We run a web shop and a summer league for drone racing, and our pilots want a small six-rotor racer flown from a live camera picture. We need it built and tested, ready for our own battery, radio receiver, propellers, canopy and antenna.

1. Volume is 3,000 a year. Aim for 240 US dollars each, ex works.
2. As delivered it fits a case pocket 260 mm wide, 230 mm long and 70 mm high.
3. It weighs at most 270 g as delivered. Propellers and canopy add 30 g; six 4 mm magnets hold the canopy.
4. It runs on three or four lithium cells, up to 14.8 V, and takes 355 W continuously. Our packs measure 75 x 35 x 25 mm, weigh 115 g and end in a red two-pole JST RCY plug. Packs are changed without tools.
5. Propellers are 102 mm across, with a 5 mm bore and a hub 5 mm thick. None may work loose, whichever way it turns.
6. In a cruise, with thrust leaning 8 to 12 degrees forward, body and camera fly level.
7. The live picture comes from our stock 32 mm board camera with M12 lens, over 200 mW at 5.8 GHz, with an SMA antenna. Set-up is by micro USB, which must take 8 kV by contact (IEC 61000-4-2).
8. It can also carry an HD camera of 40 g, with rotor vibration in a hover at least halved.
9. It flies on after a rough landing: 50 N sideways at a propeller's hub, upward at an arm's tip or rearward on the lens; 20 N on the antenna socket; a 20 N tug on the battery lead.
10. It works outdoors at 0 to 40 °C, in dust and wet grass.
11. A motor or a speed controller is changed at the track with a screwdriver and no soldering.
12. The maker should be a general electronics and model firm. We expect machining, sheet metal, casting, moulding, composites, printing, textile work, and circuit-board making and assembly, in house or close by.

## Design

**What the numbers ask for**

I budget 235 g for the aircraft. With the pack (115 g), canopy and propellers (30 g) and HD camera (40 g) it flies at 420 g, or 4.1 N: 0.69 N a rotor in a hover. The 50 N knock is then about 12 g. The supply gives 355 W / 14.8 V = 24 A, so 4 A a motor.

**Six discs and a clear view**

A regular hexagon with 5 mm between propeller tips fits the case, but its front blades reach within 3 mm of the centre line, where the camera sits. So the front motors stand 158 mm apart, which leaves 56 mm between their discs.

Setting the neighbours along each side 107 mm apart, so that no discs overlap, would then make the frame 226 mm long and lengthen four arms. I let the discs along each side overlap by about 4 mm in plan instead. All axes lean 10 degrees forward, so neighbouring disc planes lie at least 15 mm apart, and the blades pass.

| Choice | Taken | Rejected | Why it loses |
|---|---|---|---|
| Plan | overlapping discs, 205 mm long | discs clear of each other, 226 mm | longer, heavier arms |
| Frame | one thick circuit board | carbon plate with wires | lighter plate, but 18 phase wires to lay by hand |
| Lean | wedge under each motor | arms twisted hot | a heated fixture, and strained copper |
| Speed controllers | plug-in cards | all six on one board | one burnt channel scraps the board |

**A board that is also the arms**

The cost aim settles the frame. Etched tracks carry the 18 phases from the middle to the arms at no labour per wire.

The middle arm is the longest. At its root it is 14.5 mm wide and 3 mm thick, 62 mm from the motor: 50 x 62 / (14.5 x 3² / 6) = 143 MPa. FR4 bears over 340 MPa in bending. At 2 mm the stress would be about 320 MPa, with almost nothing in hand. The front arms are shorter, but each hangs on a strip 8.7 mm wide beside the opening for the camera. There the knock bends the board at 50 x 36 / (8.7 x 3² / 6) = 138 MPa and twists it as well. Farther back, beside a long slot, only 11.5 mm of width is left 63 mm from the motor, which makes about 180 MPa. So these strips need a test.

**Leaning the motors**

A flat board is cheap to rout, so the lean goes into a moulded wedge, 3 mm thick under the motor's centre. Collars under its two rear ears enter 3.9 mm holes in the arm. The front holes are 2.4 mm, so it can't be fitted backwards.

**Motor: torque, shaft and bearings**

In a hover each disc needs about 4 W in theory, say 8 W at half efficiency. At 12,000 rpm that is 6.4 mN m. A 1306 stator at 3,100 rpm/V gives 3.1 mN m per ampere: 12 mN m at 4 A, and 18 mN m at a short 6 A peak. No gearing is needed.

We buy the wound stator and build base and rotor round it. Three rotors turn each way. The clockwise ones get left-hand threads, so every propeller tightens its nut. Hard braking would pull the other way, so the speed controllers are set to let the rotors coast down. The stub rises 5.1 mm above the propeller's hub, enough for nearly six turns of thread.

A sideways knock puts up to 50 N across the shaft, 9.45 mm above the middle of the upper bearing. In a 2 mm shaft that makes about 600 MPa, so it must be hardened steel: hardened 420 yields above about 1,300 MPa. The bearings stand 8.3 mm apart, and the upper one takes 50 x 17.75 / 8.3 = 107 N. That is about twice what bearings this small usually bear at rest. The stator's 6.4 mm bore leaves no room for larger ones. But a bearing's rating at rest allows dents of only a ten-thousandth of the ball's diameter, here about 0.8 mm, and they deepen with the square of the load: 0.8 x 0.0001 x 2² = 0.0003 mm, or 0.3 µm.

**Current without soldering**

The carrier board plugs into the frame through three 2 x 6 headers. Their 36 pins give two to each phase, at 3 A a pin, so 6 A. Six speed controller cards stand upright on it at 5.08 mm pitch, with about 3.5 mm of air between bare boards. The flight controller plugs in behind them. Its micro USB port faces aft: the port's middle lies 7.9 mm above the header pins below, and half a plug's grip takes about 4.3 mm of that. Each card's header and both of the flight controller's have one pin left out as a key.

**One camera fixed, one floating**

The live camera sits low, and its 15 mm barrel dips 0.5 mm below the deck, so the frame has a 15.4 mm gap in its nose. The camera tray is screwed down on both sides of that gap.

The HD camera rides on a lower plate under four soft silicone spools. Each has about 60 mm² of section over 7.4 mm. At 0.4 MPa that is 3.2 N/mm, or 13 N/mm for four. With 40 g this gives about 90 Hz, against 200 Hz from the rotors in a hover, so about a quarter gets through.

**Pieces and processes**

| Piece | Material | Process | What it asks of the shape |
|---|---|---|---|
| Frame board | FR4, 3 mm, heavy copper | etched, routed | window corners of 1 mm radius or more |
| Carrier, cards, flight controller | FR4 | etched, reflowed | flat boards |
| Tilt mount, strap pin | PA6-GF30 | injection moulded | draft or a split through the axis |
| Camera tray, lower plate | PA6 | injection moulded | ribs, 0.5 mm root fillets |
| Motor base, bells, nuts | aluminium 6061-T6 | turned, milled or drilled, anodised | round forms from bar |
| Flux ring | mild steel S235 | turned, painted | plain ring |
| Shaft | stainless steel 420 | turned, hardened, ground | plain diameters |
| Damper | silicone | moulded | split through its axis |
| Battery strap | elastic webbing | laser-cut, sewn | plain strip |

Bought in are stators, magnets, flanged bearings, E-clips, shims, screws, connectors, camera, display unit, transmitter, cable ties and foam tape. At 18,000 a year, a mould for the wedge costs less than milling each one.

**Leads**

Three 1.2 mm leads loop from each motor round the arm's edge to a plug underneath. The battery lead is tied to a saddle under the tray, so a tug stops there and not at the display unit. From that unit, which measures the current, the supply runs to the carrier by a lead that is soldered on. An RCY pair there would carry eight times its rating, and could melt and start a fire. A pair for 30 A is about 8 mm thick, too much for the 7.5 mm between tray wall and cards; the two wires side by side take 4.5 mm. A diode array guards the USB data lines.

**Assembly and repair**

1. Solder the sockets to the frame and glue in the canopy magnets.
2. Balance each rotor with epoxy, build its motor, and screw that to its wedge.
3. Screw the wedges to the arms from below and plug in the leads.
4. Thread the strap and push in its pins.
5. Plug in carrier, cards and flight controller.
6. Add tray, camera, dampers, transmitter and display unit. Plug in their looms, button on the lower plate and solder the inner power lead to the carrier.
7. Set the speed controllers to coast, cap their duty at 75% for four cells and test the spin directions.

A motor comes off with four screws and one plug. A card pulls out.

**Check against the brief**

Five changes named below aren't yet in the model that follows: a 30 A battery plug, a fuse, stators for 5.3 A, a receiver socket and coated boards. All hold up its release.

| Need | Verdict |
|---|---|
| 1. Cost | not costed; the etched phase wiring, flat frame and moulded wedges serve it |
| 2. Size | met: 227 x 205 x 63 mm, within 260 x 230 x 70 mm |
| 3. Mass and canopy | to be tested: the budget is 235 g, but the pieces as drawn come to roughly 250 g, without copper tracks, board components, the fuse, the larger battery plug and the stronger stators; if these exceed the 20 g left, the frame must be lightened; six 4 mm magnets are in the frame |
| 4. 355 W at 14.8 V | missed: RCY plugs are rated near 3 A and would carry 24 A; with the duty capped at 75%, the windings would carry 24 / 6 / 0.75 = 5.3 A, so the stator, rated for 4 A, must give way to a stronger one; a hover takes about 6 A (estimate) |
| 4. Pack change | to be tested: it takes no tools, but the strap must stretch by nearly half, from about 60 to 87 mm, to go round the pack |
| 5. Propellers | to be tested: drag tightens every nut, and the speed controllers let the rotors coast down, since hard braking pulls the other way |
| 6. Lean | met: 10 degrees, between 8 and 12 |
| 7. Picture and set-up port | picture met by the 32 mm M12 camera and a 200 mW, 5.8 GHz transmitter with SMA socket; access met, as a plug enters the micro USB port from behind with the canopy off; the 8 kV discharge is to be tested |
| 8. HD camera | to be tested |
| 9. Arm's tip | to be tested: 143 MPa in the middle arms, but the strips that carry the front arms bend at about 180 MPa and twist as well |
| 9. Propeller | to be tested: the shaft holds, and dents of about 0.3 µm won't stop the rotor, but the upper bearing may run rough after the knock |
| 9. Lens, antenna socket, battery lead | to be tested |
| 10. Weather | to be tested: windings lie open, and a card may reach 80 °C in flight and 110 °C held down in still air (estimates); the boards need a waterproof coating, and the cards' heat a check against their parts' limits |
| 11. Track repair | met: four screws and a plug free a motor, and a card pulls out; spare cards must come with step 7's settings |
| 12. Maker | met for boards, machining, moulding and sewing; hardening, anodising and painting must be found close by |
| Receiver and final test | open: a receiver socket must be added, and step 7 must also test picture, radio and full current |

Other weak spots remain. At eight times its rating, the battery plug can melt and start a fire. It must become a type that carries 30 A continuously, and the buyer has to agree to refit the packs. There is no main fuse or switch, so the battery plug is the hard cut-off. A short after a crash could set the pack alight, so a fuse must sit right behind that plug, rated to hold through the motors' joint peak of 36 A. It must also break the pack's short-circuit current, which the buyer has to state, and a tug on the lead mustn't part its joints. So its type and exact place have to be worked out together with the new plug. The tray's mould shuts off on faces of only 1 degree, which will wear.

design.py (build123d, millimetres) builds the pieces and their assembly, and ends with product, the parts list, where each made piece names the folder of its shop programs. Its other words: bodies: what moves as one, the first standing still; joins: how the copies of a body hold; joints: a tree, each at 0 in the pose drawn; cables: drawn only; order: each copy with the way it comes from, and how far; show: about six seconds of the product at work; in_place: wound, tied or threaded where it sits; carries: the load of its use; yearly: how many are made in a year; spec: the ratings, loads, sizes and flows of such a product; drives: what moves each axis; tools: tool points with their payload; balances: it walks, flies, swims or balances. Part 1 of 2:

FILE: design.py
"""Mini FPV racing hexacopter on a one-piece circuit-board frame, without propellers, canopy, battery and antenna.
The nose points to -y; the origin lies on the floor, between the middle motors."""
from itertools import accumulate
from math import asin, atan2, cos, degrees, hypot, radians, sin, tan

from build123d import *


UP = (Align.CENTER, Align.CENTER, Align.MIN)
DOWN = (Align.CENTER, Align.CENTER, Align.MAX)
SIDES = (1, -1)
DRAFT, ROOT_R = 1, 0.5
LEAN = tan(radians(DRAFT))

# Frame board
FRAME_Z, FRAME_T = 10, 3
DECK = FRAME_Z + FRAME_T
FRONT, MIDDLE, REAR = (79, -93.5), (102.5, 0), (63.5, 89)
ARMS = (FRONT, MIDDLE, REAR)
LOBE, LOBE_R, NOTCH, NOTCH_R = 7.8, 3.4, 9.9, 2.5
TIP_HOLE, SPARE_HOLE, SCREW_HOLE = 8, 3.2, 2.4
SINK_D, SINK_HEAD = 4.2, 3.8  # the screw over the battery lies sunk in the board
SPARE_HOLES = [(FRONT[0] - LOBE, FRONT[1]), (MIDDLE[0] - LOBE, MIDDLE[1]), (REAR[0], REAR[1] - LOBE)]
NOSE_GAP = 15.4
CANOPY_MAGNETS, CANOPY_MAGNET_D = [(38.5, -49.8), (29.4, -12.7), (18.2, 45.2)], 4
CENTRE_HOLE_Y, CENTRE_HOLE = -12.7, 5
TIE_SLOT, TIE_SLOT_SIZE = (37.3, -36.8), (17.5, 4.5)
STRAP_SLOT, STRAP_SLOT_SIZE = (24.8, 7), (23.6, 2.6)
EYELET, EYELET_D = (24.5, 21.8), 1.6
MOTOR_SOCKETS = [(55.8, -79.3, -26.5), (79.8, -8.6, 15), (46, 64, 54.5)]  # x, y and the way its mouth faces

TILT, WEDGE_H, WEDGE_Y, WEDGE_D = 10, 3, 0.5, 17.6
EAR_R, EAR_T, BOSS_D, BOSS_H = 3.1, 1.4, 4.2, 4.2
SCREW_D, SCREW_L, SCREW_PILOT, SCREW_LEAD_IN = 2, 7, 1.6, 0.3  # thread-forming screws and their cored holes
MOTOR_ROOM = 18.4  # the bosses are relieved to clear the turning ring
PILOT_HOLE = 6.4  # centres the motor on its lower bearing's flange
COLLAR_D, COLLAR_BORE, COLLAR_H, COLLAR_HOLE = 3.8, 2.1, 1.6, 3.9  # collars under the two rear ears enter the arm, so the wedge fits one way only
WAFER_D, WAFER_T, WEB_T, HEAD_ROOM, BOLT_HOLE, LAND_D = 4, 0.5, 1.2, 4.6, 2.3, 6.6  # four flat M2 heads bear on a web under the motor
CORE_R, CORE_D, CORE_DEEP = 6, 2.2, 2.6  # keeps the wall even

# Motor, size 1306; heights run along its axis from the base's underside
MOTOR_D, BASE_D, BASE_T = 17.7, 17.6, 2
BOLT_CIRCLE, BOLT_D, BOLT_PITCH, BOLT_L = 12, 2, 0.4, 3  # four M2 on a 12 mm circle
LEAD_NOTCH_W, LEAD_NOTCH_R = 4, 4.6
TUBE_D, TUBE_TOP, SHOULDER_D = 6.4, 9.6, 7.4
STATOR_Z, STATOR_H, STATOR_D, YOKE_D = 3.2, 6, 13.2, 8
TEETH, TOOTH_W, SHOE_T, SLOT_GAP, COIL_T, COIL_END = 9, 1.3, 0.6, 1, 0.7, 0.7
BEARING_D, BEARING_W, FLANGE_D, FLANGE_T, INNER_D = 5, 2.5, 6.2, 0.6, 3  # MF52ZZ
SHIM_D, SHIM_T = 3, 0.2
SHAFT_D, SHAFT_END, SHAFT_TOP, SHAFT_CHAMFER = 2, -2.1, 16.6, 0.15
SHAFT_TIP_D, SHAFT_LEAD_IN, END_FLOAT = 1.6, 1, 0.15  # the shaft is pressed home on its tip, which sets the rotor's end float
CLIP_D, CLIP_T, GROOVE_D, GROOVE_W = 4, 0.4, 1.5, 0.5  # DIN 6799 size 1.5
CLIP_Z = -FLANGE_T - END_FLOAT - SHIM_T - CLIP_T
RING_Z, RING_H, RING_BORE = 2.3, 7.7, 16.1
RING_TOP = RING_Z + RING_H
POLES, MAGNET_T, MAGNET_ARC = 12, 1.25, 23  # north and south in turn
PRESS, RING_PRESS = 0.02, 0.06  # interference on diameters: shaft and contacts, flux ring
SLIP, SEAT_PLAY, GLUE = 0.01, 0.02, 0.04  # play on diameters: shaft in its bearings, bonded bearings, stator and magnets
SPIGOT_Z, SPIGOT_D, SPIGOT_BORE = STATOR_Z + STATOR_H, RING_BORE + RING_PRESS, 14.5
COMB_Z, COMB_D, COMB_PLAY = SPIGOT_Z - 1, RING_BORE - 0.1, 0.6  # twelve teeth under the spigot space the magnets, with that many degrees of play
SPIGOT_RAMP = (SPIGOT_Z + 0.05, SPIGOT_Z + 0.25)  # leads the ring from the comb onto the spigot
ROOF_Z, ROOF_TOP, ROOF_D = TUBE_TOP + FLANGE_T + SHIM_T, 11.6, 14.6
HUB_D, HUB_FOOT_D, HUB_TOP = 7, 8, 13.4
WINDOWS, WINDOW_R, WINDOW_CORNER, SPOKE_W = 5, 4.3, 1.3, 1.9
STUB_D, STUB_PITCH, THREAD_Z, STUB_TOP = 5, 0.8, 15, 23.5  # propeller seat: 5 mm bore, M5, for a hub 5 high
SHAFT_SEAT_Z, SHAFT_MOUTH, SHAFT_DRILL, REAMED_TOP = ROOF_Z + 0.2, 0.2, 1.85, SHAFT_TOP - 0.5  # the bell's bore has a flat floor
# Rotors that turn clockwise have left-hand threads, so that every propeller tightens its nut
# With no propeller under it, the nut is only run on, and stands clear of the hub
NUT_Z, NUT_H, NUT_D, NUT_RIM_D, NUT_RIM_T, NUT_WAIST, NUT_TIP_R = 16, 12.1, 8.3, 9, 0.8, 2.4, 2.3
NUT_THREAD, NUT_DRILLED, TOMMY_Z, TOMMY_D = 8.3, 9.5, 8.8, 2

# Electronics stack
PITCH, PIN, PIN_HOLE = 2.54, 0.64, 1  # 2.54 mm headers with 0.64 mm square pins
STACK_ROWS, STACK_SOCKET_H, STACK_HEADER_H = 6, 5.5, 2.5
STACK_PLACES = [(19.6, -8.9, 0), (-19.6, -8.9, 0), (0, 37.7, 90)]
CARRIER_Z, CARRIER_T = DECK + STACK_SOCKET_H + STACK_HEADER_H, 1.6
CARRIER_TOP = CARRIER_Z + CARRIER_T
CARRIER_RIM = [(20.4, -15.4, 2), (16.4, 21, 6), (15, 38.3, 3)]
BATTERY_PADS, BATTERY_HOLE = [(-17.8, 6.5), (-19.2, 12)], 2.2
LINK_SOCKET_Y = -13.4  # the mouth of the display unit's socket, under the carrier's front edge
CARD_PITCH, CARD_Y, CARD_AHEAD, CARD_L, CARD_H, CARD_T = 2 * PITCH, 0.5, 2.5, 21, 11, 1.6
CARD_XS = [CARD_PITCH * (k - 2.5) for k in range(6)]
# Each card is soldered between the two rows of a Samtec TLW header, and plugs into an HLE socket
CARD_ROWS, CARD_SOCKET_H, CARD_TAIL, CARD_PIN_HOLE, CARD_HEADER_H, CARD_POST, CARD_LAP = 6, 3.66, 0.45, 0.7, 1.52, 2.67, 2.3
CARD_Z = CARRIER_TOP + CARD_SOCKET_H + CARD_HEADER_H
CARD_KEY, FC_KEY = 7, 10  # that pin is left out and its socket's hole is plugged, so a board goes in one way only
FC_Y, FC_W, FC_L, FC_T, FC_CORNER = 24.5, 28.4, 25.6, 1.2, 1.5
FC_ROWS, FC_HEADER_X, FC_SOCKET_H, FC_HEADER_H = 8, 11.4, 4.2, 2
FC_Z = CARRIER_TOP + FC_SOCKET_H + FC_HEADER_H
USB_W, USB_L, USB_H, USB_OUT = 7.5, 5.6, 2.6, 0.6  # micro USB; its mouth overhangs the flight controller's rear edge

# Dampers and lower plate
DAMPERS = [(27, -70.5), (17.5, -37.5)]
DAMPER_D, DAMPER_BODY, DAMPER_BORE = 9.4, 7.4, 2.3
DAMPER_SHORE, DAMPER_HOLLOW = 10, 3.4  # gel-soft silicone, Shore A, as hollow as will strip off its core: 7 to 13 N/mm for the four, under 90 Hz with the HD camera
BUTTON_LEAD_IN, NECK_LEAD_IN = 0.7, 0.6  # a button's tip enters the mouth of its hole
BUTTON_D, BUTTON_T, NECK_D, NECK_L, POCKET_D, CUP_D = 8.8, 1.6, 6.4, 1.5, 9.3, 12.2
SEAT_H = BUTTON_T + NECK_L
DAMPER_H = 2 * SEAT_H + DAMPER_BODY
PLATE_T, PLATE_RIB_H, PLATE_RIB_T, PLATE_RIB_IN, PLATE_RIB_ARCS = 2.2, 4.5, 1.6, 0.6, (33, 40)
PLATE_NOSE, PLATE_TAIL = (0, -10, 72), (0, -11.6, -25)
PLATE_WINDOW_Y, PLATE_WINDOW = -59.5, (18.6, 33)

# Camera tray; heights run from the deck
TRAY_T, FOOT_T, LENS_SLOT, TRAY_WINDOW_W, TRAY_WINDOW_Y = 2.3, 3.2, 16.8, 33.6, -44
TRAY_SCREWS = [(19.3, -83.4), (-19.3, -83.4), (0, -25.5)]
UPRIGHT_X, UPRIGHT_T, UPRIGHT_CORNER, UPRIGHT_EYE_R = 20.6, 2.7, 6, 2.5
LUG_T, LUG_R, LUG_TOE = 2, 1.9, 17.5
EYE_HOLE, LUG_HOLE = 2.2, 1.8  # close fits for M2 and M1.6
POST_Y, POST_L, POST_X, POST_T = -64, 8, 18.8, 2.8  # under the display unit's front edge
SHELF_Y, SHELF_L, SHELF_T = -46.7, 8.6, 2  # carries the display unit, and leaves the camera room to go in
RAIL_T, RAIL_H = 2.2, 5  # ribs between posts and shelf take a knock on the lens
WALL_Y, WALL_W, WALL_H, WALL_T, WALL_CORNER = -21.1, 39.6, 23, 2.6, 4
BACK_X, BACK_W, BACK_H, BACK_T = -4.5, 16, 24, 2.4  # the transmitter is taped and tied to this wall
GUSSET_XS, GUSSET_L, GUSSET_H, GUSSET_T, TOE_H = (-10, -3.6), 7.5, 18.5, 1.6, 3  # behind that wall, and a toe before the transmitter's foot
SADDLE, SADDLE_TURN, SADDLE_T, SADDLE_H = (7.8, -38), 35, 2, 3.2  # the battery lead is tied to it, so that a tug doesn't reach the display unit
TIE_W, TIE_T, TIE_HEAD, TIE_PLAY, TIE_Z = 2.5, 1, (4.4, 3.6), 0.4, 21  # cable ties
TAPE_L, TAPE_W, TAPE_T = 18, 7.5, 1.1  # pads of foam tape

# Camera: 32 mm board, M12 x 0.5 lens
CAMERA_Y, CAMERA_Z, CAMERA_W, CAMERA_T, CAMERA_SCREWS = -68, 20, 32, 1.2, 27
HOLDER_W, HOLDER_L, HOLDER_SCREWS, BARREL_D, BARREL_END = 16, 9.5, 20.6, 15, 16
LENS_THREAD, LENS_D, LENS_RING_L, LENS_END, GLASS_D, GLASS_DEEP, LOCK_AT, LOCK_L = 12, 14, 3.5, 27, 9.6, 1.6, 12.6, 2

# Display and power unit, video transmitter, plugs
OSD_AT, OSD_W, OSD_L, OSD_H, OSD_TOP_W = (-2, -53.3, 25), 45, 23.6, 11, 31
PORT_X, PORT_Z, PORT_FRONT, PORT_REAR, LEAD_OUT, LEAD_IN = OSD_W / 2 - 1.5, 4.3, -6.2, 4.3, 1.3, 7.1  # sockets and power leads in its open ends
VTX_X, VTX_W, VTX_T, VTX_H, SLEEVE_T, VTX_PORT_Z = -6.1, 19.6, 6, 36.8, 0.2, 13.4
VTX_AT = (VTX_X, OSD_AT[1] + OSD_L / 2 + TIE_T + 0.1 + VTX_T / 2, DECK + TRAY_T)
SIGNAL_PITCH, SIGNAL_NOSE, SIGNAL_BACK, SIGNAL_SOCKET = 1.25, (3, 5.6, 2.3), (1, 6.75, 3.2), (4.2, 6.75, 3.4)  # Molex PicoBlade, four poles
SMA_D, SMA_L, SMA_BLOCK, SMA_BORE, SMA_RECESS = 6.35, 8, 2.4, 4.6, 1.9  # SMA jack, 1/4-36
JST_W, JST_T, JST_L, JST_PITCH, JST_KEY = 6.6, 4.2, 18, 2.5, 0.8  # JST RCY, two poles; plus lies at the key
BATTERY_PLUG = Pos(-16.5, -23, JST_T / 2) * Rot(0, 0, -14)
INNER_LEAD = [(10.2, -16.2, 35), (-10.2, -16.2, 35)]  # its straight run between the tray's wall and the cards
PLUG_PITCH, SOCKET_L, SOCKET_W, SOCKET_H, PLUG_W, PLUG_H, PLUG_IN, PLUG_OUT = 2, 4.6, 8, 3, 6.6, 2.1, 3.4, 1
MOTOR_WIRE, POWER_WIRE, SIGNAL_WIRE = 1.2, 2.2, 0.9
PAIR_W = 2 * POWER_WIRE + 0.05

# Elastic battery strap: the middle line of one half from the centre, as (straight length, then bend, bend radius)
STRAP_W, STRAP_T, STRAP_X, STRAP_HUMP, STRAP_WAVE_R, STRAP_CORNER_R = 20, 1, 24.25, 15, 15.5, 10.5
STRAP_PIN_D, STRAP_PIN_Y, STRAP_PIN_Z, STRAP_PIN_L, STRAP_PIN_HEAD = 3.5, -18, DECK + 3.2, 43, 4.6
STRAP_PIN_BARB, STRAP_PIN_PLAY = 4.4, 0.3  # the loop stretches over a barb, and lies between that and the head
STRAP_TUCK, STRAP_TUCK_R, STRAP_LAP = 70, 1.5, 50  # each end goes round its pin and back through the slot, and is sewn to the strap
STRAP_LOOP_R, STRAP_LEG = (STRAP_PIN_D + STRAP_T) / 2, STRAP_PIN_Z - STRAP_CORNER_R - STRAP_T / 2
STRAP_RETURN = Vector(STRAP_LOOP_R + STRAP_TUCK_R, -STRAP_T).rotate(Axis.Z, -STRAP_TUCK) + Vector(STRAP_LOOP_R - STRAP_TUCK_R, 0)
STRAP_RUN = [(1, -STRAP_HUMP, STRAP_WAVE_R), (2, STRAP_HUMP, STRAP_WAVE_R),
             (STRAP_X - STRAP_CORNER_R - 1 - 2 * cos(radians(STRAP_HUMP)) - 2 * STRAP_WAVE_R * sin(radians(STRAP_HUMP)), 90, STRAP_CORNER_R),
             (STRAP_LEG, -180 - STRAP_TUCK, STRAP_LOOP_R), (STRAP_T, STRAP_TUCK, STRAP_TUCK_R), (STRAP_LEG + STRAP_RETURN.Y, -STRAP_LAP, STRAP_CORNER_R + STRAP_RETURN.X)]
STRAP_Z = STRAP_T / 2 + 2 * sin(radians(STRAP_HUMP)) + 2 * STRAP_WAVE_R * (1 - cos(radians(STRAP_HUMP)))


def rim(arcs):
    """The face inside arcs (x, y, r) that are joined by their tangents, counter-clockwise; a negative r is a hollow."""
    spans = []
    for (x0, y0, r0), (x1, y1, r1) in zip(arcs, arcs[1:] + arcs[:1]):
        way = atan2(y1 - y0, x1 - x0) - asin((r1 - r0) / hypot(x1 - x0, y1 - y0))
        out = Vector(sin(way), -cos(way))
        spans.append((Vector(x0, y0) + out * r0, Vector(x1, y1) + out * r1))
    edges = [Edge.make_line(a, b) for a, b in spans]
    edges += [Edge.make_tangent_arc(b, b - a, c) for (a, b), (c, _) in zip(spans, spans[1:] + spans[:1]) if (c - b).length > 1e-6]
    return Face(Wire(edges))


def flipped(arcs):
    return [(-x, y, r) for x, y, r in reversed(arcs) if x]


def symmetric(half):
    return rim(half + flipped(half))


def pairs(points):
    return [(side * x, y) for x, y in points for side in SIDES]


def lobes(centre, first, count, radius=LOBE_R, notch=NOTCH):
    """Lobes and notches of an arm tip in turn, counter-clockwise from the lobe at angle first."""
    arcs = []
    for k in range(count):
        angle, (far, r) = radians(first + 45 * k), ((notch, -NOTCH_R) if k % 2 else (hypot(LOBE, LOBE), radius))
        arcs.append((centre[0] + far * cos(angle), centre[1] + far * sin(angle), r))
    return arcs


def pin_grid(rows, key=None):
    """Pins of a two-row connector that lies along y, less the one that keys it."""
    pins = [(side * PITCH / 2, PITCH * (k - (rows - 1) / 2)) for k in range(rows) for side in (-1, 1)]
    return [pin for k, pin in enumerate(pins) if k != key]


FRONT_LOBES, REAR_LOBES = pairs([(LOBE, -LOBE)]), pairs([(LOBE, LOBE)])
LOBE_HOLES = FRONT_LOBES + REAR_LOBES
FRAME_RIM = [(0, -31, 59.6), (38.7, -80.5, -3), (65, -92.3, -2), *lobes(FRONT, 225, 7), (59.8, -55, -18), (45.9, -61.5, -3), (45.8, -28.7, -2.5),
             *lobes(MIDDLE, 225, 1), (104, -10.8, -NOTCH_R), *lobes(MIDDLE, 315, 5), (88.5, 1.5, -2.3), (37.5, -9.8, -3.3), (83, 12, -53.7),
             (62.5, 75, -2), *lobes(REAR, 315, 6), (24.6, 48.3, -1.8), (0, 40, 20.8)]
NOSE_WINDOW = [(0, -5, 76.7), (*DAMPERS[0], 7.3), (31.3, -63.5, 3), (29.3, -50.5, -2), (25.8, -25, 1.5), (20.5, -25, 1.5), (4, -31, -4)]
TAIL_WINDOW = [(8, 41, -1.2), (10.4, 41.2, 1), (13.7, 41.2, 1), (15.7, 46.3, -2), (13.6, 49.8, 1.5), (0, 40, 18.2)]
SIDE_WINDOWS = [[(4.3, -28.5, 1.2), (12, -22.5, 1.2), (4.3, -17.5, 1.2)],
                [(3.5, -7, 1.5), (13.2, -0.9, -1.5), (18.5, 2.5, 1.5), (18.5, 15.5, 1.5), (3.5, 29, 1.5)],
                [(11.3, 31.1, 1.2), (19.2, 23.3, 1.7), (23.3, 27.5, 1.5), (21, 31, 1.3)],
                [(29.8, 32.7, 1.5), (31.5, 36.2, 1.6), (28.9, 35.3, 1.3)]]
PLATE_RIM = [PLATE_NOSE, (*DAMPERS[0], CUP_D / 2), (18.2, -65.3, -1.2), (18.6, -45.6, -1.6), (*DAMPERS[1], CUP_D / 2), PLATE_TAIL]
TRAY_RIM = [(19, -82.5, 3), (28.5, -74.5, 4), (32, -65.6, 1.2), (23, -62.4, -2), (23, -45, -2), (*DAMPERS[1], CUP_D / 2), (22.4, -29, -2), (19.4, -20.6, 1)]
FOOT_RIM = [(LENS_SLOT / 2 + 1, -86.2, 1), (19.2, -83.4, 2.8), (20.7, -68.6, 1), (LENS_SLOT / 2 + 1, -68.6, 1)]


def frame_cutouts():
    """The frame's routed outline, with its windows and slots."""
    with BuildSketch() as sketch:
        add(symmetric(FRAME_RIM))
        add([symmetric(NOSE_WINDOW), symmetric(TAIL_WINDOW), *(rim(side) for arcs in SIDE_WINDOWS for side in (arcs, flipped(arcs)))], mode=Mode.SUBTRACT)
        with Locations((0, FRONT[1])):
            Rectangle(NOSE_GAP, 30, mode=Mode.SUBTRACT)
        for at, size in ((TIE_SLOT, TIE_SLOT_SIZE), (STRAP_SLOT, STRAP_SLOT_SIZE)):
            with Locations(pairs([at])):
                SlotOverall(*size, rotation=90, mode=Mode.SUBTRACT)
        with Locations(pairs(ARMS)):
            Circle(TIP_HOLE / 2, mode=Mode.SUBTRACT)
    return sketch.sketch


def lead_in(d, size, mode=Mode.SUBTRACT):
    """A 45 degree mouth under a hole of that diameter."""
    return Cone(d / 2 + size, d / 2, size, align=UP, mode=mode)


def stack_pin_holes():
    with Locations(*[Location((x, y, 0), turn) for x, y, turn in STACK_PLACES]), Locations(pin_grid(STACK_ROWS)):
        Hole(PIN_HOLE / 2)


def make_frame_board(sunk=True):
    outline = frame_cutouts()
    with BuildPart() as part:
        extrude(outline, FRAME_T)
        for places, d in ((FRONT_LOBES, SCREW_HOLE), (REAR_LOBES, COLLAR_HOLE)):
            with Locations(pairs(ARMS)), Locations(places):
                Hole(d / 2)
        for places, d in ((TRAY_SCREWS, SCREW_HOLE), (pairs(SPARE_HOLES), SPARE_HOLE), (pairs(CANOPY_MAGNETS), CANOPY_MAGNET_D + 0.1),
                          (pairs([EYELET]), EYELET_D), ([(0, CENTRE_HOLE_Y)], CENTRE_HOLE)):
            with Locations(places):
                Hole(d / 2)
        stack_pin_holes()
        if sunk:
            with Locations(TRAY_SCREWS[2]):
                lead_in(SCREW_HOLE, (SINK_D - SCREW_HOLE) / 2)
    return part.part


MOTOR_SEAT = Pos(0, WEDGE_Y, WEDGE_H) * Rot(TILT, 0, 0)
BOLTS = [MOTOR_SEAT * place * Pos(0, 0, -WEB_T) * Rot(180, 0, 0) for place in PolarLocations(BOLT_CIRCLE / 2, 4, 45)]
BOLT_WAYS = [(bolt.position.X, bolt.position.Y + bolt.position.Z * tan(radians(TILT)) / 2) for bolt in BOLTS]  # half way from the wedge's underside to each head


def screw_boss():
    Cone(BOSS_D / 2, BOSS_D / 2 - BOSS_H * LEAN, BOSS_H, align=UP)


def mount_pockets():
    """The hollows in the wedge's underside: room for the four heads, a cored pocket, and the mouths of the front screw holes."""
    with BuildPart() as part:
        with BuildSketch():
            for way in BOLT_WAYS:
                SlotArc(Edge.make_line((0, WEDGE_Y), way), HEAD_ROOM)
        extrude(amount=2 * WEDGE_H)
        split(bisect_by=Plane(MOTOR_SEAT).offset(-WEB_T), keep=Keep.BOTTOM)
        with Locations((0, WEDGE_Y + CORE_R)):
            Cylinder(CORE_D / 2, CORE_DEEP, align=UP)
        with Locations(FRONT_LOBES):
            lead_in(SCREW_PILOT, SCREW_LEAD_IN, Mode.ADD)
    return part.part


def make_tilt_mount():
    pockets = mount_pockets()
    with BuildPart() as room:
        Cylinder(MOTOR_ROOM / 2, 2 * BOSS_H, align=UP)
        split(bisect_by=Plane(MOTOR_SEAT))
    with BuildPart() as part:
        for d, places in ((WEDGE_D, [(0, WEDGE_Y)]), (LAND_D, BOLT_WAYS)):
            with Locations(places):
                Cone(d / 2, d / 2 - 2 * WEDGE_H * LEAN, 2 * WEDGE_H, align=UP)
        split(bisect_by=Plane(MOTOR_SEAT), keep=Keep.BOTTOM)
        with BuildSketch():
            add(rim(lobes((0, 0), 45, 8, EAR_R, NOTCH - 1)))
        extrude(amount=EAR_T)
        with Locations(REAR_LOBES):
            Cylinder(COLLAR_D / 2, COLLAR_H, align=DOWN)
        chamfer(part.edges().group_by(Axis.Z)[0], SCREW_LEAD_IN)
        with Locations(LOBE_HOLES):
            screw_boss()
            Hole(SCREW_PILOT / 2)
        with Locations(REAR_LOBES):
            Cylinder(COLLAR_BORE / 2, COLLAR_H, align=DOWN, mode=Mode.SUBTRACT)
        add(room.part, mode=Mode.SUBTRACT)
        with Locations((0, WEDGE_Y)):
            Hole(PILOT_HOLE / 2)
        with Locations([(bolt * Pos(0, 0, -WEB_T / 2)).position for bolt in BOLTS]):
            Hole(BOLT_HOLE / 2)
        add(pockets, mode=Mode.SUBTRACT)
    return part.part


def turned(profile):
    """Revolves (radius, height) points about z."""
    with BuildPart() as part:
        with BuildSketch(Plane.XZ):
            Polygon(*profile, align=None)
        revolve(axis=Axis.Z)
    return part.part


def tube(d, bore, height):
    with BuildPart() as part:
        Cylinder(d / 2, height, align=UP)
        Hole(bore / 2)
    return part.part


def make_motor_base():
    seat, bore = (TUBE_D - GLUE) / 2, (BEARING_D + SEAT_PLAY) / 2
    with BuildPart() as part:
        with BuildSketch(Plane.XZ):
            Polygon((bore + 0.1, 0), (BASE_D / 2, 0), (BASE_D / 2, BASE_T - 0.2), (BASE_D / 2 - 0.2, BASE_T), (SHOULDER_D / 2, BASE_T), (SHOULDER_D / 2, STATOR_Z),
                    (seat, STATOR_Z), (seat, TUBE_TOP - 0.15), (seat - 0.15, TUBE_TOP), (bore + 0.1, TUBE_TOP), (bore, TUBE_TOP - 0.1), (bore, 0.1), align=None)
        revolve(axis=Axis.Z)
        with PolarLocations(BOLT_CIRCLE / 2, 4, 45):
            Hole(BOLT_D / 2)
        with BuildSketch():
            with Locations((LEAD_NOTCH_R, 0)):
                RectangleRounded(BASE_D, LEAD_NOTCH_W, 1.4, align=(Align.MIN, Align.CENTER))
        extrude(amount=BASE_T, mode=Mode.SUBTRACT)
    return part.part


def make_stator_core():
    with BuildPart() as part:
        with BuildSketch():
            Circle(STATOR_D / 2)
            Circle(STATOR_D / 2 - SHOE_T, mode=Mode.SUBTRACT)
            with PolarLocations(STATOR_D / 2, TEETH, 180 / TEETH):
                Rectangle(2, SLOT_GAP, mode=Mode.SUBTRACT)
            Circle(YOKE_D / 2)
            with PolarLocations(0, TEETH):
                Rectangle((STATOR_D - SHOE_T) / 2, TOOTH_W, align=(Align.MIN, Align.CENTER))
            Circle(TUBE_D / 2, mode=Mode.SUBTRACT)
        extrude(amount=STATOR_H)
    return part.part


def make_winding():
    """Nine coils that widen with their slots, and the ring of crossovers that links them on top of the yoke."""
    inner, outer = YOKE_D / 2 + 0.05, STATOR_D / 2 - SHOE_T - 0.35
    with BuildPart() as coil:
        for far, side in ((inner, COIL_T), (outer, COIL_T + 0.45)):
            with BuildSketch(Plane.YZ.offset(far)):
                with Locations((0, STATOR_H / 2)):
                    RectangleRounded(TOOTH_W + 2 * side, STATOR_H + 2 * COIL_END, COIL_END + 0.3)
        loft()
        Box(STATOR_D, TOOTH_W, STATOR_H, align=UP, mode=Mode.SUBTRACT)
    with BuildPart() as part:
        with PolarLocations(0, TEETH):
            add(coil.part)
        with BuildSketch(Plane.XY.offset(STATOR_H + 0.1)):
            Circle(inner + 0.15)
            Circle(inner - 0.4, mode=Mode.SUBTRACT)
        extrude(amount=0.5)
    return part.part


def make_bearing_outer():
    r = INNER_D / 2 + 0.2
    return turned([(r, -FLANGE_T + 0.1), (r + 0.4, -FLANGE_T + 0.1), (r + 0.4, -FLANGE_T), (FLANGE_D / 2, -FLANGE_T), (FLANGE_D / 2, 0), (BEARING_D / 2, 0),
                   (BEARING_D / 2, BEARING_W - FLANGE_T), (INNER_D / 2 + 0.02, BEARING_W - FLANGE_T), (INNER_D / 2 + 0.02, 0), (r, 0)])


def make_bearing_inner():
    return tube(INNER_D, SHAFT_D, BEARING_W)


def make_shim():
    return tube(SHIM_D, SHAFT_D + 0.05, SHIM_T)


def make_e_clip():
    with BuildPart() as part:
        with BuildSketch():
            Circle(CLIP_D / 2)
            Circle(GROOVE_D / 2, mode=Mode.SUBTRACT)
            Polygon((0, -GROOVE_D / 2), (CLIP_D / 2, -1), (CLIP_D / 2, 1), (0, GROOVE_D / 2), align=None, mode=Mode.SUBTRACT)
        extrude(amount=CLIP_T)
    return part.part


def make_motor_shaft():
    with BuildPart() as part:
        with Locations((0, 0, SHAFT_END)):
            Cylinder((SHAFT_D - SLIP) / 2, SHAFT_TOP - SHAFT_END, align=UP)
        with Locations((0, 0, SHAFT_SEAT_Z)):
            Cylinder((SHAFT_D + PRESS) / 2, SHAFT_TOP - SHAFT_SEAT_Z, align=UP)
        chamfer(part.edges().sort_by(Axis.Z)[0], SHAFT_CHAMFER)
        chamfer(part.edges().sort_by(Axis.Z)[-1], (SHAFT_D + PRESS - SHAFT_TIP_D) / 2, SHAFT_LEAD_IN, reference=part.faces().sort_by(Axis.Z)[-1])
        with BuildSketch(Plane.XY.offset(CLIP_Z)):
            Circle(SHAFT_D)
            Circle(GROOVE_D / 2, mode=Mode.SUBTRACT)
        extrude(amount=GROOVE_W, mode=Mode.SUBTRACT)
    return part.part


def make_flux_ring():
    with BuildPart() as part:
        Cylinder(MOTOR_D / 2, RING_H, align=UP)
        Hole(RING_BORE / 2)
        chamfer(part.edges().filter_by(GeomType.CIRCLE), 0.1)
    return part.part


def make_rotor_magnet():
    outer = (RING_BORE - GLUE) / 2
    with BuildPart() as part:
        with BuildSketch(Plane.XZ):
            with Locations((outer, 0)):
                Rectangle(MAGNET_T, STATOR_H, align=(Align.MAX, Align.MIN))
        revolve(axis=Axis.Z, revolution_arc=MAGNET_ARC)
    return part.part


BELL_PROFILE = [(0, STUB_TOP), (STUB_D / 2 - 0.5, STUB_TOP), (STUB_D / 2, STUB_TOP - 0.5), (STUB_D / 2, HUB_TOP), (HUB_D / 2, HUB_TOP), (HUB_D / 2, ROOF_TOP + 0.8),
                (HUB_FOOT_D / 2, ROOF_TOP), (ROOF_D / 2, ROOF_TOP), (MOTOR_D / 2, ROOF_Z + 0.1), (MOTOR_D / 2, RING_TOP), (SPIGOT_D / 2, RING_TOP),
                (SPIGOT_D / 2, SPIGOT_RAMP[1]), (COMB_D / 2, SPIGOT_RAMP[0]), (COMB_D / 2, COMB_Z), (SPIGOT_BORE / 2, COMB_Z), (SPIGOT_BORE / 2, ROOF_Z), (0, ROOF_Z)]


def bell_window():
    """One window between two spokes, open toward the rim."""
    half, inset = radians(180 / WINDOWS), SPOKE_W / 2 + WINDOW_CORNER
    corners = [(far, half - asin(inset / far)) for far in (WINDOW_R + WINDOW_CORNER, MOTOR_D / 2 + 1.5)]
    upper = [(far * cos(angle), far * sin(angle), WINDOW_CORNER) for far, angle in corners]
    return [(x, -y, r) for x, y, r in upper] + upper[::-1]


def make_bell():
    bore, notch = SHAFT_D / 2, tan(radians(MAGNET_ARC + COMB_PLAY) / 2)
    with BuildPart() as part:
        with BuildSketch(Plane.XZ):
            Polygon(*BELL_PROFILE[::-1], align=None)
            Polygon((0, ROOF_Z), (bore + SHAFT_MOUTH, ROOF_Z), (bore, ROOF_Z + SHAFT_MOUTH), (bore, REAMED_TOP), (SHAFT_DRILL / 2, REAMED_TOP), (SHAFT_DRILL / 2, SHAFT_TOP),
                    (0, SHAFT_TOP), align=None, mode=Mode.SUBTRACT)
        revolve(axis=Axis.Z)
        with BuildSketch(Plane.XY.offset(ROOF_Z)):
            with PolarLocations(0, WINDOWS):
                add(rim(bell_window()))
        extrude(amount=ROOF_TOP - ROOF_Z, mode=Mode.SUBTRACT)
        with BuildSketch(Plane.XY.offset(COMB_Z)):
            with PolarLocations(0, POLES):
                Polygon((1, notch), (1, -notch), (MOTOR_D, -MOTOR_D * notch), (MOTOR_D, MOTOR_D * notch), align=None)
        extrude(amount=SPIGOT_Z - COMB_Z, mode=Mode.SUBTRACT)
    return part.part


def make_left_hand_bell():
    return make_bell()


def nut_ogive():
    """The flank's radius, and the point where it runs into the round tip."""
    across, up = NUT_D / 2 - NUT_TIP_R, NUT_H - NUT_TIP_R - NUT_WAIST
    flank = NUT_TIP_R + (across ** 2 + up ** 2) / (2 * across)
    slope = asin(up / (flank - NUT_TIP_R))
    return flank, (NUT_TIP_R * cos(slope), NUT_H - NUT_TIP_R + NUT_TIP_R * sin(slope))


def make_bullet_nut():
    flank, tip = nut_ogive()
    core = (STUB_D - STUB_PITCH) / 2
    with BuildPart() as part:
        with BuildSketch(Plane.XZ):
            with BuildLine():
                Polyline((0, NUT_H), (0, NUT_DRILLED + core * tan(radians(20))), (core, NUT_DRILLED), (core, NUT_THREAD), (STUB_D / 2, NUT_THREAD), (STUB_D / 2, 0), (NUT_RIM_D / 2, 0),
                         (NUT_RIM_D / 2, NUT_RIM_T), (NUT_D / 2, NUT_RIM_T + 0.35), (NUT_D / 2, NUT_WAIST))
                RadiusArc((NUT_D / 2, NUT_WAIST), tip, -flank)
                RadiusArc(tip, (0, NUT_H), -NUT_TIP_R)
            make_face()
        revolve(axis=Axis.Z)
        with Locations(Plane.YZ * Pos(0, TOMMY_Z)):
            Hole(TOMMY_D / 2)
    return part.part


def make_left_hand_nut():
    return make_bullet_nut()


def cross_recess(wide, deep):
    for turn in (0, 90):
        Box(wide, wide / 5, deep, rotation=(0, 0, turn), align=DOWN, mode=Mode.SUBTRACT)


def make_motor_screw():
    with BuildPart() as part:
        Cylinder(WAFER_D / 2, WAFER_T, align=UP)
        Cylinder(BOLT_D / 2, BOLT_L, align=DOWN)
        with Locations((0, 0, WAFER_T)):
            cross_recess(1.7, 0.9)
    return part.part


def make_sunk_screw():
    with BuildPart() as part:
        Cone(SCREW_D / 2, SINK_HEAD / 2, (SINK_HEAD - SCREW_D) / 2, align=DOWN)
        Cylinder(SCREW_D / 2, SCREW_L, align=DOWN)
        chamfer(part.edges().sort_by(Axis.Z)[0], 0.3)
        cross_recess(1.9, 0.8)
    return part.part


def make_mount_screw():
    with BuildPart() as part:
        Cylinder(2.6, 0.6, align=UP)
        Cylinder(2, 2, align=UP)
        fillet(part.edges().sort_by(Axis.Z)[-1], 0.5)
        with Locations((0, 0, 2)):
            Box(5, 0.6, 0.8, align=DOWN, mode=Mode.SUBTRACT)
        Cylinder(SCREW_D / 2, SCREW_L, align=DOWN)
        chamfer(part.edges().sort_by(Axis.Z)[0], 0.3)
    return part.part


def pan_screw(d, length, head, height):
    with BuildPart() as part:
        Cylinder(head / 2, height, align=UP)
        fillet(part.edges().sort_by(Axis.Z)[-1], height / 2)
        with Locations((0, 0, height)):
            cross_recess(d, height / 2)
        Cylinder(d / 2, length, align=DOWN)
    return part.part


def make_board_screw():
    return pan_screw(2, 4, 4, 1.6)


def make_holder_screw():
    return pan_screw(1.6, 5, 3.2, 1.3)


def make_canopy_magnet():
    with BuildPart() as part:
        Cylinder(CANOPY_MAGNET_D / 2, FRAME_T, align=UP)
    return part.part


def make_motor_socket():
    with BuildPart() as part:
        Box(SOCKET_L, SOCKET_W, SOCKET_H, align=UP)
        with Locations((0.6, 0)):
            Box(2.4, SOCKET_W + 1.8, 1.6, align=UP)
        with Locations((-SOCKET_L / 2, 0)), GridLocations(0, PLUG_PITCH, 1, 3):
            Box(3, 0.7, 0.5, align=UP)
            Box(1, 0.7, 2.2, align=UP)
        with Locations((SOCKET_L / 2, 0, SOCKET_H / 2)):
            Box(2 * PLUG_IN, PLUG_W, PLUG_H, mode=Mode.SUBTRACT)
        with Locations((-SOCKET_L / 2, 0, SOCKET_H)), GridLocations(0, PLUG_PITCH, 1, 3):
            Box(2, 0.7, 0.5, align=DOWN, mode=Mode.SUBTRACT)
    return part.part


def make_motor_plug():
    with BuildPart() as part:
        Box(PLUG_IN, PLUG_W + PRESS, PLUG_H, align=(Align.MAX, Align.CENTER, Align.CENTER))
        Box(PLUG_OUT, SOCKET_W - 0.4, SOCKET_H - 0.4, align=(Align.MIN, Align.CENTER, Align.CENTER))
        with Locations((PLUG_OUT, 0)), GridLocations(0, PLUG_PITCH, 1, 3):
            Box(2, MOTOR_WIRE + 0.2, MOTOR_WIRE + 0.2, mode=Mode.SUBTRACT)
    return part.part


def make_signal_plug():
    """Its back bears on the socket's mouth at x = 0; a rib keys it."""
    with BuildPart() as part:
        Box(SIGNAL_NOSE[0], SIGNAL_NOSE[1] + PRESS, SIGNAL_NOSE[2], align=(Align.MAX, Align.CENTER, Align.CENTER))
        with Locations((0, 0, SIGNAL_NOSE[2] / 2)):
            Box(SIGNAL_NOSE[0], 0.8, 0.25, align=(Align.MAX, Align.CENTER, Align.MIN))
        Box(*SIGNAL_BACK, align=(Align.MIN, Align.CENTER, Align.CENTER))
        with Locations((SIGNAL_BACK[0], 0)), GridLocations(0, SIGNAL_PITCH, 1, 4):
            Box(2, SIGNAL_WIRE + 0.1, SIGNAL_WIRE + 0.3, mode=Mode.SUBTRACT)
    return part.part


def signal_port(place):
    """Hollows a socket for the signal plug that stands at place."""
    with Locations(place):
        Box(2 * SIGNAL_NOSE[0] + 0.2, *SIGNAL_NOSE[1:], mode=Mode.SUBTRACT)
        with Locations((0, 0, SIGNAL_NOSE[2] / 2)):
            Box(2 * SIGNAL_NOSE[0] + 0.2, 0.9, 0.6, mode=Mode.SUBTRACT)


def make_link_socket():
    with BuildPart() as part:
        Box(*SIGNAL_SOCKET, align=(Align.MAX, Align.CENTER, Align.MIN))
        Box(2.8, SIGNAL_SOCKET[1] + 3.4, 1.6, align=(Align.MAX, Align.CENTER, Align.MIN))
        with Locations((-SIGNAL_SOCKET[0], 0)), GridLocations(0, SIGNAL_PITCH, 1, 4):
            Box(2, 0.3, 0.3, align=UP)
        signal_port(Pos(0, 0, SIGNAL_SOCKET[2] / 2))
    return part.part


def pin_socket(rows, height, tail, key=None, leg=PIN):
    with BuildPart() as part:
        Box(2 * PITCH - 0.1, rows * PITCH + 0.3, height, align=UP)
        with Locations(pin_grid(rows)):
            Box(leg, leg, tail, align=DOWN)
        with Locations(pin_grid(rows, key)), Locations((0, 0, height)):
            Box(PIN - PRESS, PIN, height - 0.8, align=DOWN, mode=Mode.SUBTRACT)
    return part.part


def pin_spacer(rows, height):
    with BuildPart() as part:
        with BuildSketch():
            with GridLocations(0, PITCH, 1, rows):
                RectangleRounded(2 * PITCH - 0.1, PITCH, 0.4)
            with Locations(pin_grid(rows)):
                Rectangle(PIN, PIN, mode=Mode.SUBTRACT)
        extrude(amount=height)
    return part.part


def header_pins(rows, reach, height, key=None):
    """The contacts of a header: reach into the socket, and height up through spacer and board."""
    with BuildPart() as part:
        with Locations((0, 0, -reach)), Locations(pin_grid(rows, key)):
            Box(PIN, PIN, reach + height, align=UP)
    return part.part


def make_stack_socket():
    return pin_socket(STACK_ROWS, STACK_SOCKET_H, FRAME_T - 0.2)


def make_stack_header():
    return pin_spacer(STACK_ROWS, STACK_HEADER_H)


def make_stack_pins():
    return header_pins(STACK_ROWS, STACK_SOCKET_H - 1.2, STACK_HEADER_H + CARRIER_T + 0.8)


def make_controller_socket():
    return pin_socket(FC_ROWS, FC_SOCKET_H, CARRIER_T + 0.8, FC_KEY)


def make_controller_header():
    return pin_spacer(FC_ROWS, FC_HEADER_H)


def make_controller_pins():
    return header_pins(FC_ROWS, FC_SOCKET_H - 1.2, FC_HEADER_H + FC_T + 0.8, FC_KEY)


def make_card_socket():
    return pin_socket(CARD_ROWS, CARD_SOCKET_H, CARRIER_T + 1, CARD_KEY, CARD_TAIL)


def make_card_header():
    return pin_spacer(CARD_ROWS, CARD_HEADER_H)


def make_card_pins():
    return header_pins(CARD_ROWS, CARD_POST, CARD_HEADER_H + CARD_LAP, CARD_KEY)


def make_carrier_board():
    with BuildPart() as part:
        extrude(symmetric(CARRIER_RIM), CARRIER_T)
        stack_pin_holes()
        with Locations(pairs([(FC_HEADER_X, FC_Y)])), Locations(pin_grid(FC_ROWS)):
            Hole(PIN_HOLE / 2)
        with Locations([(x, CARD_Y) for x in CARD_XS]), Locations(pin_grid(CARD_ROWS)):
            Hole(CARD_PIN_HOLE / 2)
        with Locations(BATTERY_PADS):
            Hole(BATTERY_HOLE / 2)
    return part.part


def make_speed_controller():
    """Its origin lies on its lower edge, over the middle of its header."""
    with BuildPart() as part:
        with BuildSketch():
            with Locations((-CARD_AHEAD, CARD_H / 2)):
                RectangleRounded(CARD_L, CARD_H, 0.5)
        extrude(amount=CARD_T)
    return part.part


def make_flight_controller():
    with BuildPart() as part:
        with BuildSketch():
            RectangleRounded(FC_W, FC_L, FC_CORNER)
        extrude(amount=FC_T)
        with Locations(pairs([(FC_HEADER_X, 0)])), Locations(pin_grid(FC_ROWS)):
            Hole(PIN_HOLE / 2)
    return part.part


def make_usb_socket():
    """Its mouth lies at y = 0."""
    with BuildPart() as part:
        Box(USB_W, USB_L, USB_H, align=(Align.CENTER, Align.MAX, Align.MIN))
        with Locations((0, 0, USB_H / 2)):
            Box(USB_W - 0.6, 2 * USB_L - 2, USB_H - 0.7, mode=Mode.SUBTRACT)
        with Locations((0, -0.8, USB_H / 2)):
            Box(3.7, USB_L - 1.2, 0.6, align=(Align.CENTER, Align.MAX, Align.CENTER))
    return part.part


def both_ends(half):
    return half + [(r, DAMPER_H - z) for r, z in half[::-1]]


DAMPER_INSIDE = both_ends([(DAMPER_BORE / 2, 0), (DAMPER_BORE / 2, BUTTON_T / 2), (DAMPER_HOLLOW / 2, BUTTON_T + 0.4)])


def make_damper():
    outside = both_ends([(BUTTON_D / 2 - BUTTON_LEAD_IN, 0), (BUTTON_D / 2, BUTTON_LEAD_IN), (BUTTON_D / 2, BUTTON_T), (NECK_D / 2, BUTTON_T), (NECK_D / 2, SEAT_H),
                         (DAMPER_D / 2, SEAT_H)])
    with BuildPart() as part:
        with BuildSketch(Plane.XZ) as section:
            Polygon(*outside, *DAMPER_INSIDE[::-1], align=None)
            fillet([v for v in section.vertices() if v.X > NECK_D / 2 + 0.1], 0.4)
        revolve(axis=Axis.Z)
    return part.part


def roots(part, z):
    """The edges at which ribs, posts and bosses rise from the floor at z."""
    floor = part.faces().filter_by(Plane.XY).filter_by_position(Axis.Z, z - 0.01, z + 0.01).sort_by(SortBy.AREA)[-1]
    return [edge for wire in floor.inner_wires() for edge in wire.edges()]


def make_lower_plate():
    with BuildPart() as part:
        with BuildSketch():
            add(symmetric(PLATE_RIM))
            with Locations((0, PLATE_WINDOW_Y)):
                RectangleRounded(*PLATE_WINDOW, 2, mode=Mode.SUBTRACT)
        extrude(amount=PLATE_T)
        with BuildSketch(Plane.XY.offset(PLATE_T)):
            for (x, y, r), arc in zip((PLATE_NOSE, PLATE_TAIL), PLATE_RIB_ARCS):
                SlotArc(Edge.make_circle(abs(r - PLATE_RIB_T / 2 - PLATE_RIB_IN), Plane((x, y, 0)), 270 - arc / 2, 270 + arc / 2), PLATE_RIB_T)
        extrude(amount=PLATE_RIB_H - PLATE_T)
        with Locations((0, 0, PLATE_T)), Locations(pairs(DAMPERS)):
            Cylinder(CUP_D / 2 - PLATE_RIB_IN, SEAT_H - PLATE_T, align=UP)
        fillet(roots(part, PLATE_T), ROOT_R)
        with Locations(pairs(DAMPERS)):
            Cylinder(POCKET_D / 2, BUTTON_T, align=UP, mode=Mode.SUBTRACT)
            Hole(NECK_D / 2)
            with Locations(Pos(0, 0, SEAT_H) * Rot(180, 0, 0)):
                lead_in(NECK_D, NECK_LEAD_IN)
        fillet(part.faces().filter_by(Plane.XY).filter_by_position(Axis.Z, BUTTON_T - 0.01, BUTTON_T + 0.01).edges().group_by(SortBy.RADIUS)[-1], ROOT_R)
    return part.part


def blade(profile, y, thickness):
    """An upright wall across the tray with that outline in x and z; its faces are drafted about y."""
    top = profile.bounding_box().max.Y + 1
    with BuildPart() as part:
        with BuildSketch(Plane.XZ.offset(-y)):
            add(profile)
        extrude(amount=thickness, both=True)
        with BuildSketch(Plane.YZ):
            with Locations((y, 0)):
                Trapezoid(thickness, top, 90 - DRAFT, align=(Align.CENTER, Align.MIN))
        extrude(amount=UPRIGHT_X + 5, both=True, mode=Mode.INTERSECT)
    return part.part


EYE = (CAMERA_SCREWS / 2, CAMERA_Z - DECK + CAMERA_SCREWS / 2)
LUG = (HOLDER_SCREWS / 2, CAMERA_Z - DECK)
UPRIGHT_Y = CAMERA_Y - UPRIGHT_T / 2 + EYE[1] * LEAN
LUG_Y = CAMERA_Y - HOLDER_L - LUG_T / 2 + LUG[1] * LEAN
CUP_Z = SEAT_H + DAMPER_BODY - DECK
SHELF_H = OSD_AT[2] - TAPE_T - DECK
BACK_Y = VTX_AT[1] + VTX_T / 2 + TAPE_T + BACK_T / 2 - (BACK_H - 2) * LEAN

def drafted(x, y, w, length, height, corner=ROOT_R):
    """A block that stands on the tray's underside and narrows upward."""
    with BuildPart() as part:
        for z in (0, height):
            with BuildSketch(Plane.XY.offset(z)), Locations((x, y)):
                RectangleRounded(w - 2 * z * LEAN, length - 2 * z * LEAN, corner - z * LEAN)
        loft()
    return part.part


def shelf_block():
    """The shelf before it is hollowed; the room under it lies open to the window below and toward the camera."""
    return drafted(0, SHELF_Y, 2 * POST_X + POST_T, SHELF_L, SHELF_H)


def make_camera_tray(drilled=True):
    top, inner = EYE[1] + UPRIGHT_EYE_R, TRAY_WINDOW_W / 2
    upright = [(inner, 0, 0), (UPRIGHT_X, 0, 0), (UPRIGHT_X - UPRIGHT_CORNER - top * LEAN, top - UPRIGHT_CORNER, UPRIGHT_CORNER), (*EYE, UPRIGHT_EYE_R),
               (inner - 2 - top * LEAN, EYE[1] - UPRIGHT_EYE_R - 2.2, -2)]
    lug = [(LENS_SLOT / 2, 0, 0), (LUG_TOE, 0, 0), (LUG_TOE, FOOT_T, 0), (LUG[0] + 0.15, LUG[1], LUG_R)]
    wall = [(WALL_W / 2, 0, 0), (WALL_W / 2 - WALL_CORNER - WALL_H * LEAN, WALL_H - WALL_CORNER, WALL_CORNER)]
    blades = [blade(rim(side), y, t) for arcs, y, t in ((upright, UPRIGHT_Y, UPRIGHT_T), (lug, LUG_Y, LUG_T)) for side in (arcs, flipped(arcs))]
    blades.append(blade(symmetric(wall), WALL_Y, WALL_T))
    blades.append(Pos(BACK_X, 0) * blade(symmetric([(BACK_W / 2, 0, 0), (BACK_W / 2 - 1.5 - BACK_H * LEAN, BACK_H - 1.5, 1.5)]), BACK_Y, BACK_T))
    gusset = rim([(0, 0, 0), (BACK_T / 2 + GUSSET_L, 0, 0), (BACK_T / 2 + GUSSET_L - 0.1, TRAY_T + 1, 0), (BACK_T / 2 + 0.5, GUSSET_H, 0), (0, GUSSET_H, 0)])
    blades += [Pos(x, BACK_Y) * Rot(0, 0, 90) * blade(gusset, 0, GUSSET_T) for x in GUSSET_XS]
    posts = [drafted(side * POST_X, POST_Y, POST_T, POST_L, OSD_AT[2] - DECK) for side in SIDES]
    shelf, room = shelf_block(), drafted(0, TRAY_WINDOW_Y - SHELF_L / 2, TRAY_WINDOW_W, SHELF_L, SHELF_H - SHELF_T, 0.7)
    with BuildPart() as part:
        extrude(symmetric(TRAY_RIM), TRAY_T)
        add([*posts, shelf])
        with Locations(TRAY_SCREWS[2:]):
            screw_boss()
        fillet(roots(part, TRAY_T), ROOT_R)
        extrude([rim(FOOT_RIM), rim(flipped(FOOT_RIM))], FOOT_T)
        with Locations(TRAY_SCREWS[:2]):
            screw_boss()
        with BuildSketch():
            with Locations((0, TRAY_WINDOW_Y)):
                RectangleRounded(TRAY_WINDOW_W, TRAY_WINDOW_Y - UPRIGHT_Y + UPRIGHT_T / 2 + 0.8, 0.7, align=(Align.CENTER, Align.MAX))
                Rectangle(LENS_SLOT, 50, align=(Align.CENTER, Align.MAX))
        extrude(amount=FOOT_T, mode=Mode.SUBTRACT)
        add(room, mode=Mode.SUBTRACT)
        add(blades)
        with BuildSketch():
            with Locations(pairs([(POST_X, (POST_Y + SHELF_Y) / 2)])):
                Rectangle(RAIL_T, SHELF_Y - POST_Y)
        extrude(amount=RAIL_H, taper=DRAFT)
        with BuildSketch():
            with Locations([(x, VTX_AT[1] - VTX_T / 2) for x in (GUSSET_XS[0], 0)]):
                Rectangle(GUSSET_T, 2.4, align=(Align.CENTER, Align.MAX))
        extrude(amount=TRAY_T + TOE_H, taper=DRAFT)
        with BuildSketch(), Locations(Location(SADDLE, SADDLE_TURN)):
            Rectangle(PAIR_W, SADDLE_T)
        extrude(amount=-SADDLE_H, taper=DRAFT)
        with BuildSketch(), Locations(Location(SADDLE, SADDLE_TURN)), GridLocations(PAIR_W + TIE_T + TIE_PLAY, 0, 2, 1):
            Rectangle(TIE_T + TIE_PLAY, TIE_W + TIE_PLAY)
        extrude(amount=TRAY_T, mode=Mode.SUBTRACT)
        along = part.edges().filter_by(Axis.X).filter_by_position(Axis.Z, TRAY_T - 0.01, TRAY_T + 0.01)
        fillet(along.filter_by_position(Axis.Y, WALL_Y - WALL_T, WALL_Y), ROOT_R / 2)
        with Locations(TRAY_SCREWS):
            Hole(SCREW_PILOT / 2)
            lead_in(SCREW_PILOT, SCREW_LEAD_IN)
        with Locations(pairs(DAMPERS)):
            Cylinder(CUP_D / 2 - 0.2, -CUP_Z, align=DOWN)
            with Locations((0, 0, CUP_Z + NECK_L)):
                Cone(POCKET_D / 2, POCKET_D / 2 + 5 * LEAN, 5, align=UP, mode=Mode.SUBTRACT)
            Hole(NECK_D / 2)
            with Locations((0, 0, CUP_Z)):
                lead_in(NECK_D, NECK_LEAD_IN)
        for (x, z), y, d in ((EYE, UPRIGHT_Y, EYE_HOLE), (LUG, LUG_Y, LUG_HOLE)) if drilled else ():
            with Locations(Plane.XZ.offset(-y)), Locations(pairs([(x, z)])):
                Cylinder(d / 2, UPRIGHT_T, mode=Mode.SUBTRACT)
    return part.part


def make_tape_pad():
    with BuildPart() as part:
        Box(TAPE_L, TAPE_W, TAPE_T, align=UP)
    return part.part


def cable_tie(hull, head):
    """A tie drawn tight round the arcs of hull and cut short; its head stands on the side toward +y, at x = head."""
    top = max(y + r for _, y, r in hull)
    with BuildPart() as part:
        with BuildSketch():
            add(rim([(x, y, r + TIE_T) for x, y, r in hull]))
            add(rim(hull), mode=Mode.SUBTRACT)
        extrude(amount=TIE_W / 2, both=True)
        with Locations((head, top)):
            Box(TIE_HEAD[0], TIE_HEAD[1], TIE_HEAD[0], align=(Align.CENTER, Align.MIN, Align.CENTER))
    return part.part


def make_transmitter_tie():
    x, y = VTX_W / 2 - 1, VTX_T / 2 - 1
    back = BACK_Y + BACK_T / 2 - (TIE_Z - TIE_W / 2) * LEAN - VTX_AT[1]
    wall = [(BACK_X - VTX_X + side * (BACK_W / 2 - TIE_Z * LEAN), back - 0.1, 0.1) for side in SIDES]
    return cable_tie([(-x, -y, 1), (x, -y, 1), (x, y, 1), *wall, (-x, y, 1)], BACK_X - VTX_X + BACK_W / 4)


def make_lead_tie():
    x, r = PAIR_W / 2, POWER_WIRE / 2
    return cable_tie([(r - x, -SADDLE_H - r, r), (x - r, -SADDLE_H - r, r), (x, TRAY_T, 0), (-x, TRAY_T, 0)], 0)


# The camera's parts look along their z from the front face of its board; y is up.
def make_camera_board():
    with BuildPart() as part:
        Box(CAMERA_W, CAMERA_W, CAMERA_T, align=DOWN)
        for x, y, w, h, t in ((12.2, 6.5, 4, 5, 1.4), (-0.8, 11, 1.8, 3, 1), (12, -5.5, 3, 3, 0.9), (-12.3, -7, 3, 1.6, 1)):
            with Locations((x, y)):
                Box(w, h, t, align=UP)
        with Locations((0, 2, -CAMERA_T)):
            Box(11, 11, 1.2, align=DOWN)
        with GridLocations(CAMERA_SCREWS, CAMERA_SCREWS, 2, 2):
            Cylinder(1.8, CAMERA_T + 1.4, align=DOWN)
            Hole(1)
    return part.part


def make_camera_components():
    """Chip capacitors and resistors on the board's face, and the leads of its chips."""
    with BuildPart() as part:
        with Locations([(x, 14.2) for x in (-9.2, -4, -2, 1.8, 3.6, 6.4, 9.4)] + [(x, 10.8) for x in (-9, -6.4, -4.6, 1.6, 3.8, 6)] + [(-13, 5.6), (-10.4, 6), (-14.2, -1)]):
            Box(1.2, 2, 0.9, align=UP)
        with Locations([(-14.2, 8.8), (-11.6, 8.8), (-10, 3.4), (-14, 2.6), (14.2, 1.6), (14.4, -1), (12, -9), (-12.6, -4), (-10, -4.4), (-11, -9.6), (10, -3)]):
            Box(1.4, 0.7, 0.5, align=UP)
        with Locations((12.2, 6.5)), GridLocations(5, 1.27, 2, 4):
            Box(1, 0.45, 0.7, align=UP)
    return part.part


CAMERA_PORT = Pos(-3.5, -CAMERA_W / 2 + 2.8, -CAMERA_T - 4.6) * Rot(0, 90, 0) * Rot(90, 0, 0)


def make_camera_socket():
    x, y, _ = CAMERA_PORT.position
    with BuildPart() as part:
        with Locations((x, y, -CAMERA_T)):
            Box(9, 4.4, 4.6, align=DOWN)
            Box(12, 2.6, 2, align=DOWN)
            with Locations((0, -2.2, -1.6)), GridLocations(4.4, 0, 2, 1):
                Box(0.5, 0.6, 3, align=DOWN, mode=Mode.SUBTRACT)
        signal_port(CAMERA_PORT)
    return part.part


def make_lens_holder():
    with BuildPart() as part:
        with BuildSketch():
            RectangleRounded(HOLDER_W, HOLDER_W, 0.6)
            SlotCenterToCenter(HOLDER_SCREWS, 3.6)
        extrude(amount=HOLDER_L)
        Cylinder(BARREL_D / 2, BARREL_END, align=UP)
        chamfer(part.edges().sort_by(Axis.Z)[-1], 0.3)
        with Locations((0, 0, BARREL_END)):
            Hole(LENS_THREAD / 2, BARREL_END - 1)
        with Locations((0, 0, HOLDER_L)), GridLocations(HOLDER_SCREWS, 0, 2, 1):
            Hole(0.8, 5)
        with Locations(Plane.XZ * Pos(0, LOCK_AT)):
            Cylinder(0.8, BARREL_D, align=DOWN, mode=Mode.SUBTRACT)
    return part.part


def make_lens():
    ring = LENS_END - LENS_RING_L
    return turned([(0, HOLDER_L), (LENS_THREAD / 2, HOLDER_L), (LENS_THREAD / 2, ring), (LENS_D / 2 - 0.4, ring), (LENS_D / 2, ring + 0.4), (LENS_D / 2, LENS_END - 0.4),
                   (LENS_D / 2 - 0.4, LENS_END), (GLASS_D / 2 + 0.6, LENS_END), (GLASS_D / 2, LENS_END - 0.7), (GLASS_D / 2, LENS_END - GLASS_DEEP), (0, LENS_END - GLASS_DEEP)])


def make_lens_glass():
    with BuildPart() as part:
        with BuildSketch(Plane.XZ):
            with BuildLine():
                Polyline((0, GLASS_DEEP - 0.2), (0, 0), (GLASS_D / 2, 0), (GLASS_D / 2, 0.6))
                TangentArc((0, GLASS_DEEP - 0.2), (GLASS_D / 2, 0.6), tangent=(1, 0))
            make_face()
        revolve(axis=Axis.Z)
    return part.part


def make_lock_screw():
    return pan_screw(1.6, LOCK_L, 2.6, 1.1)


OSD_PORTS = [Pos(side * PORT_X, y, PORT_Z) * Rot(0, 0, 90 - 90 * side) for side, y in ((1, PORT_FRONT), (-1, PORT_FRONT), (-1, PORT_REAR))]  # camera, transmitter, link
VTX_PORT = Pos(SLEEVE_T - VTX_W / 2, 0, VTX_PORT_Z) * Rot(0, 0, 180) * Rot(90, 0, 0)
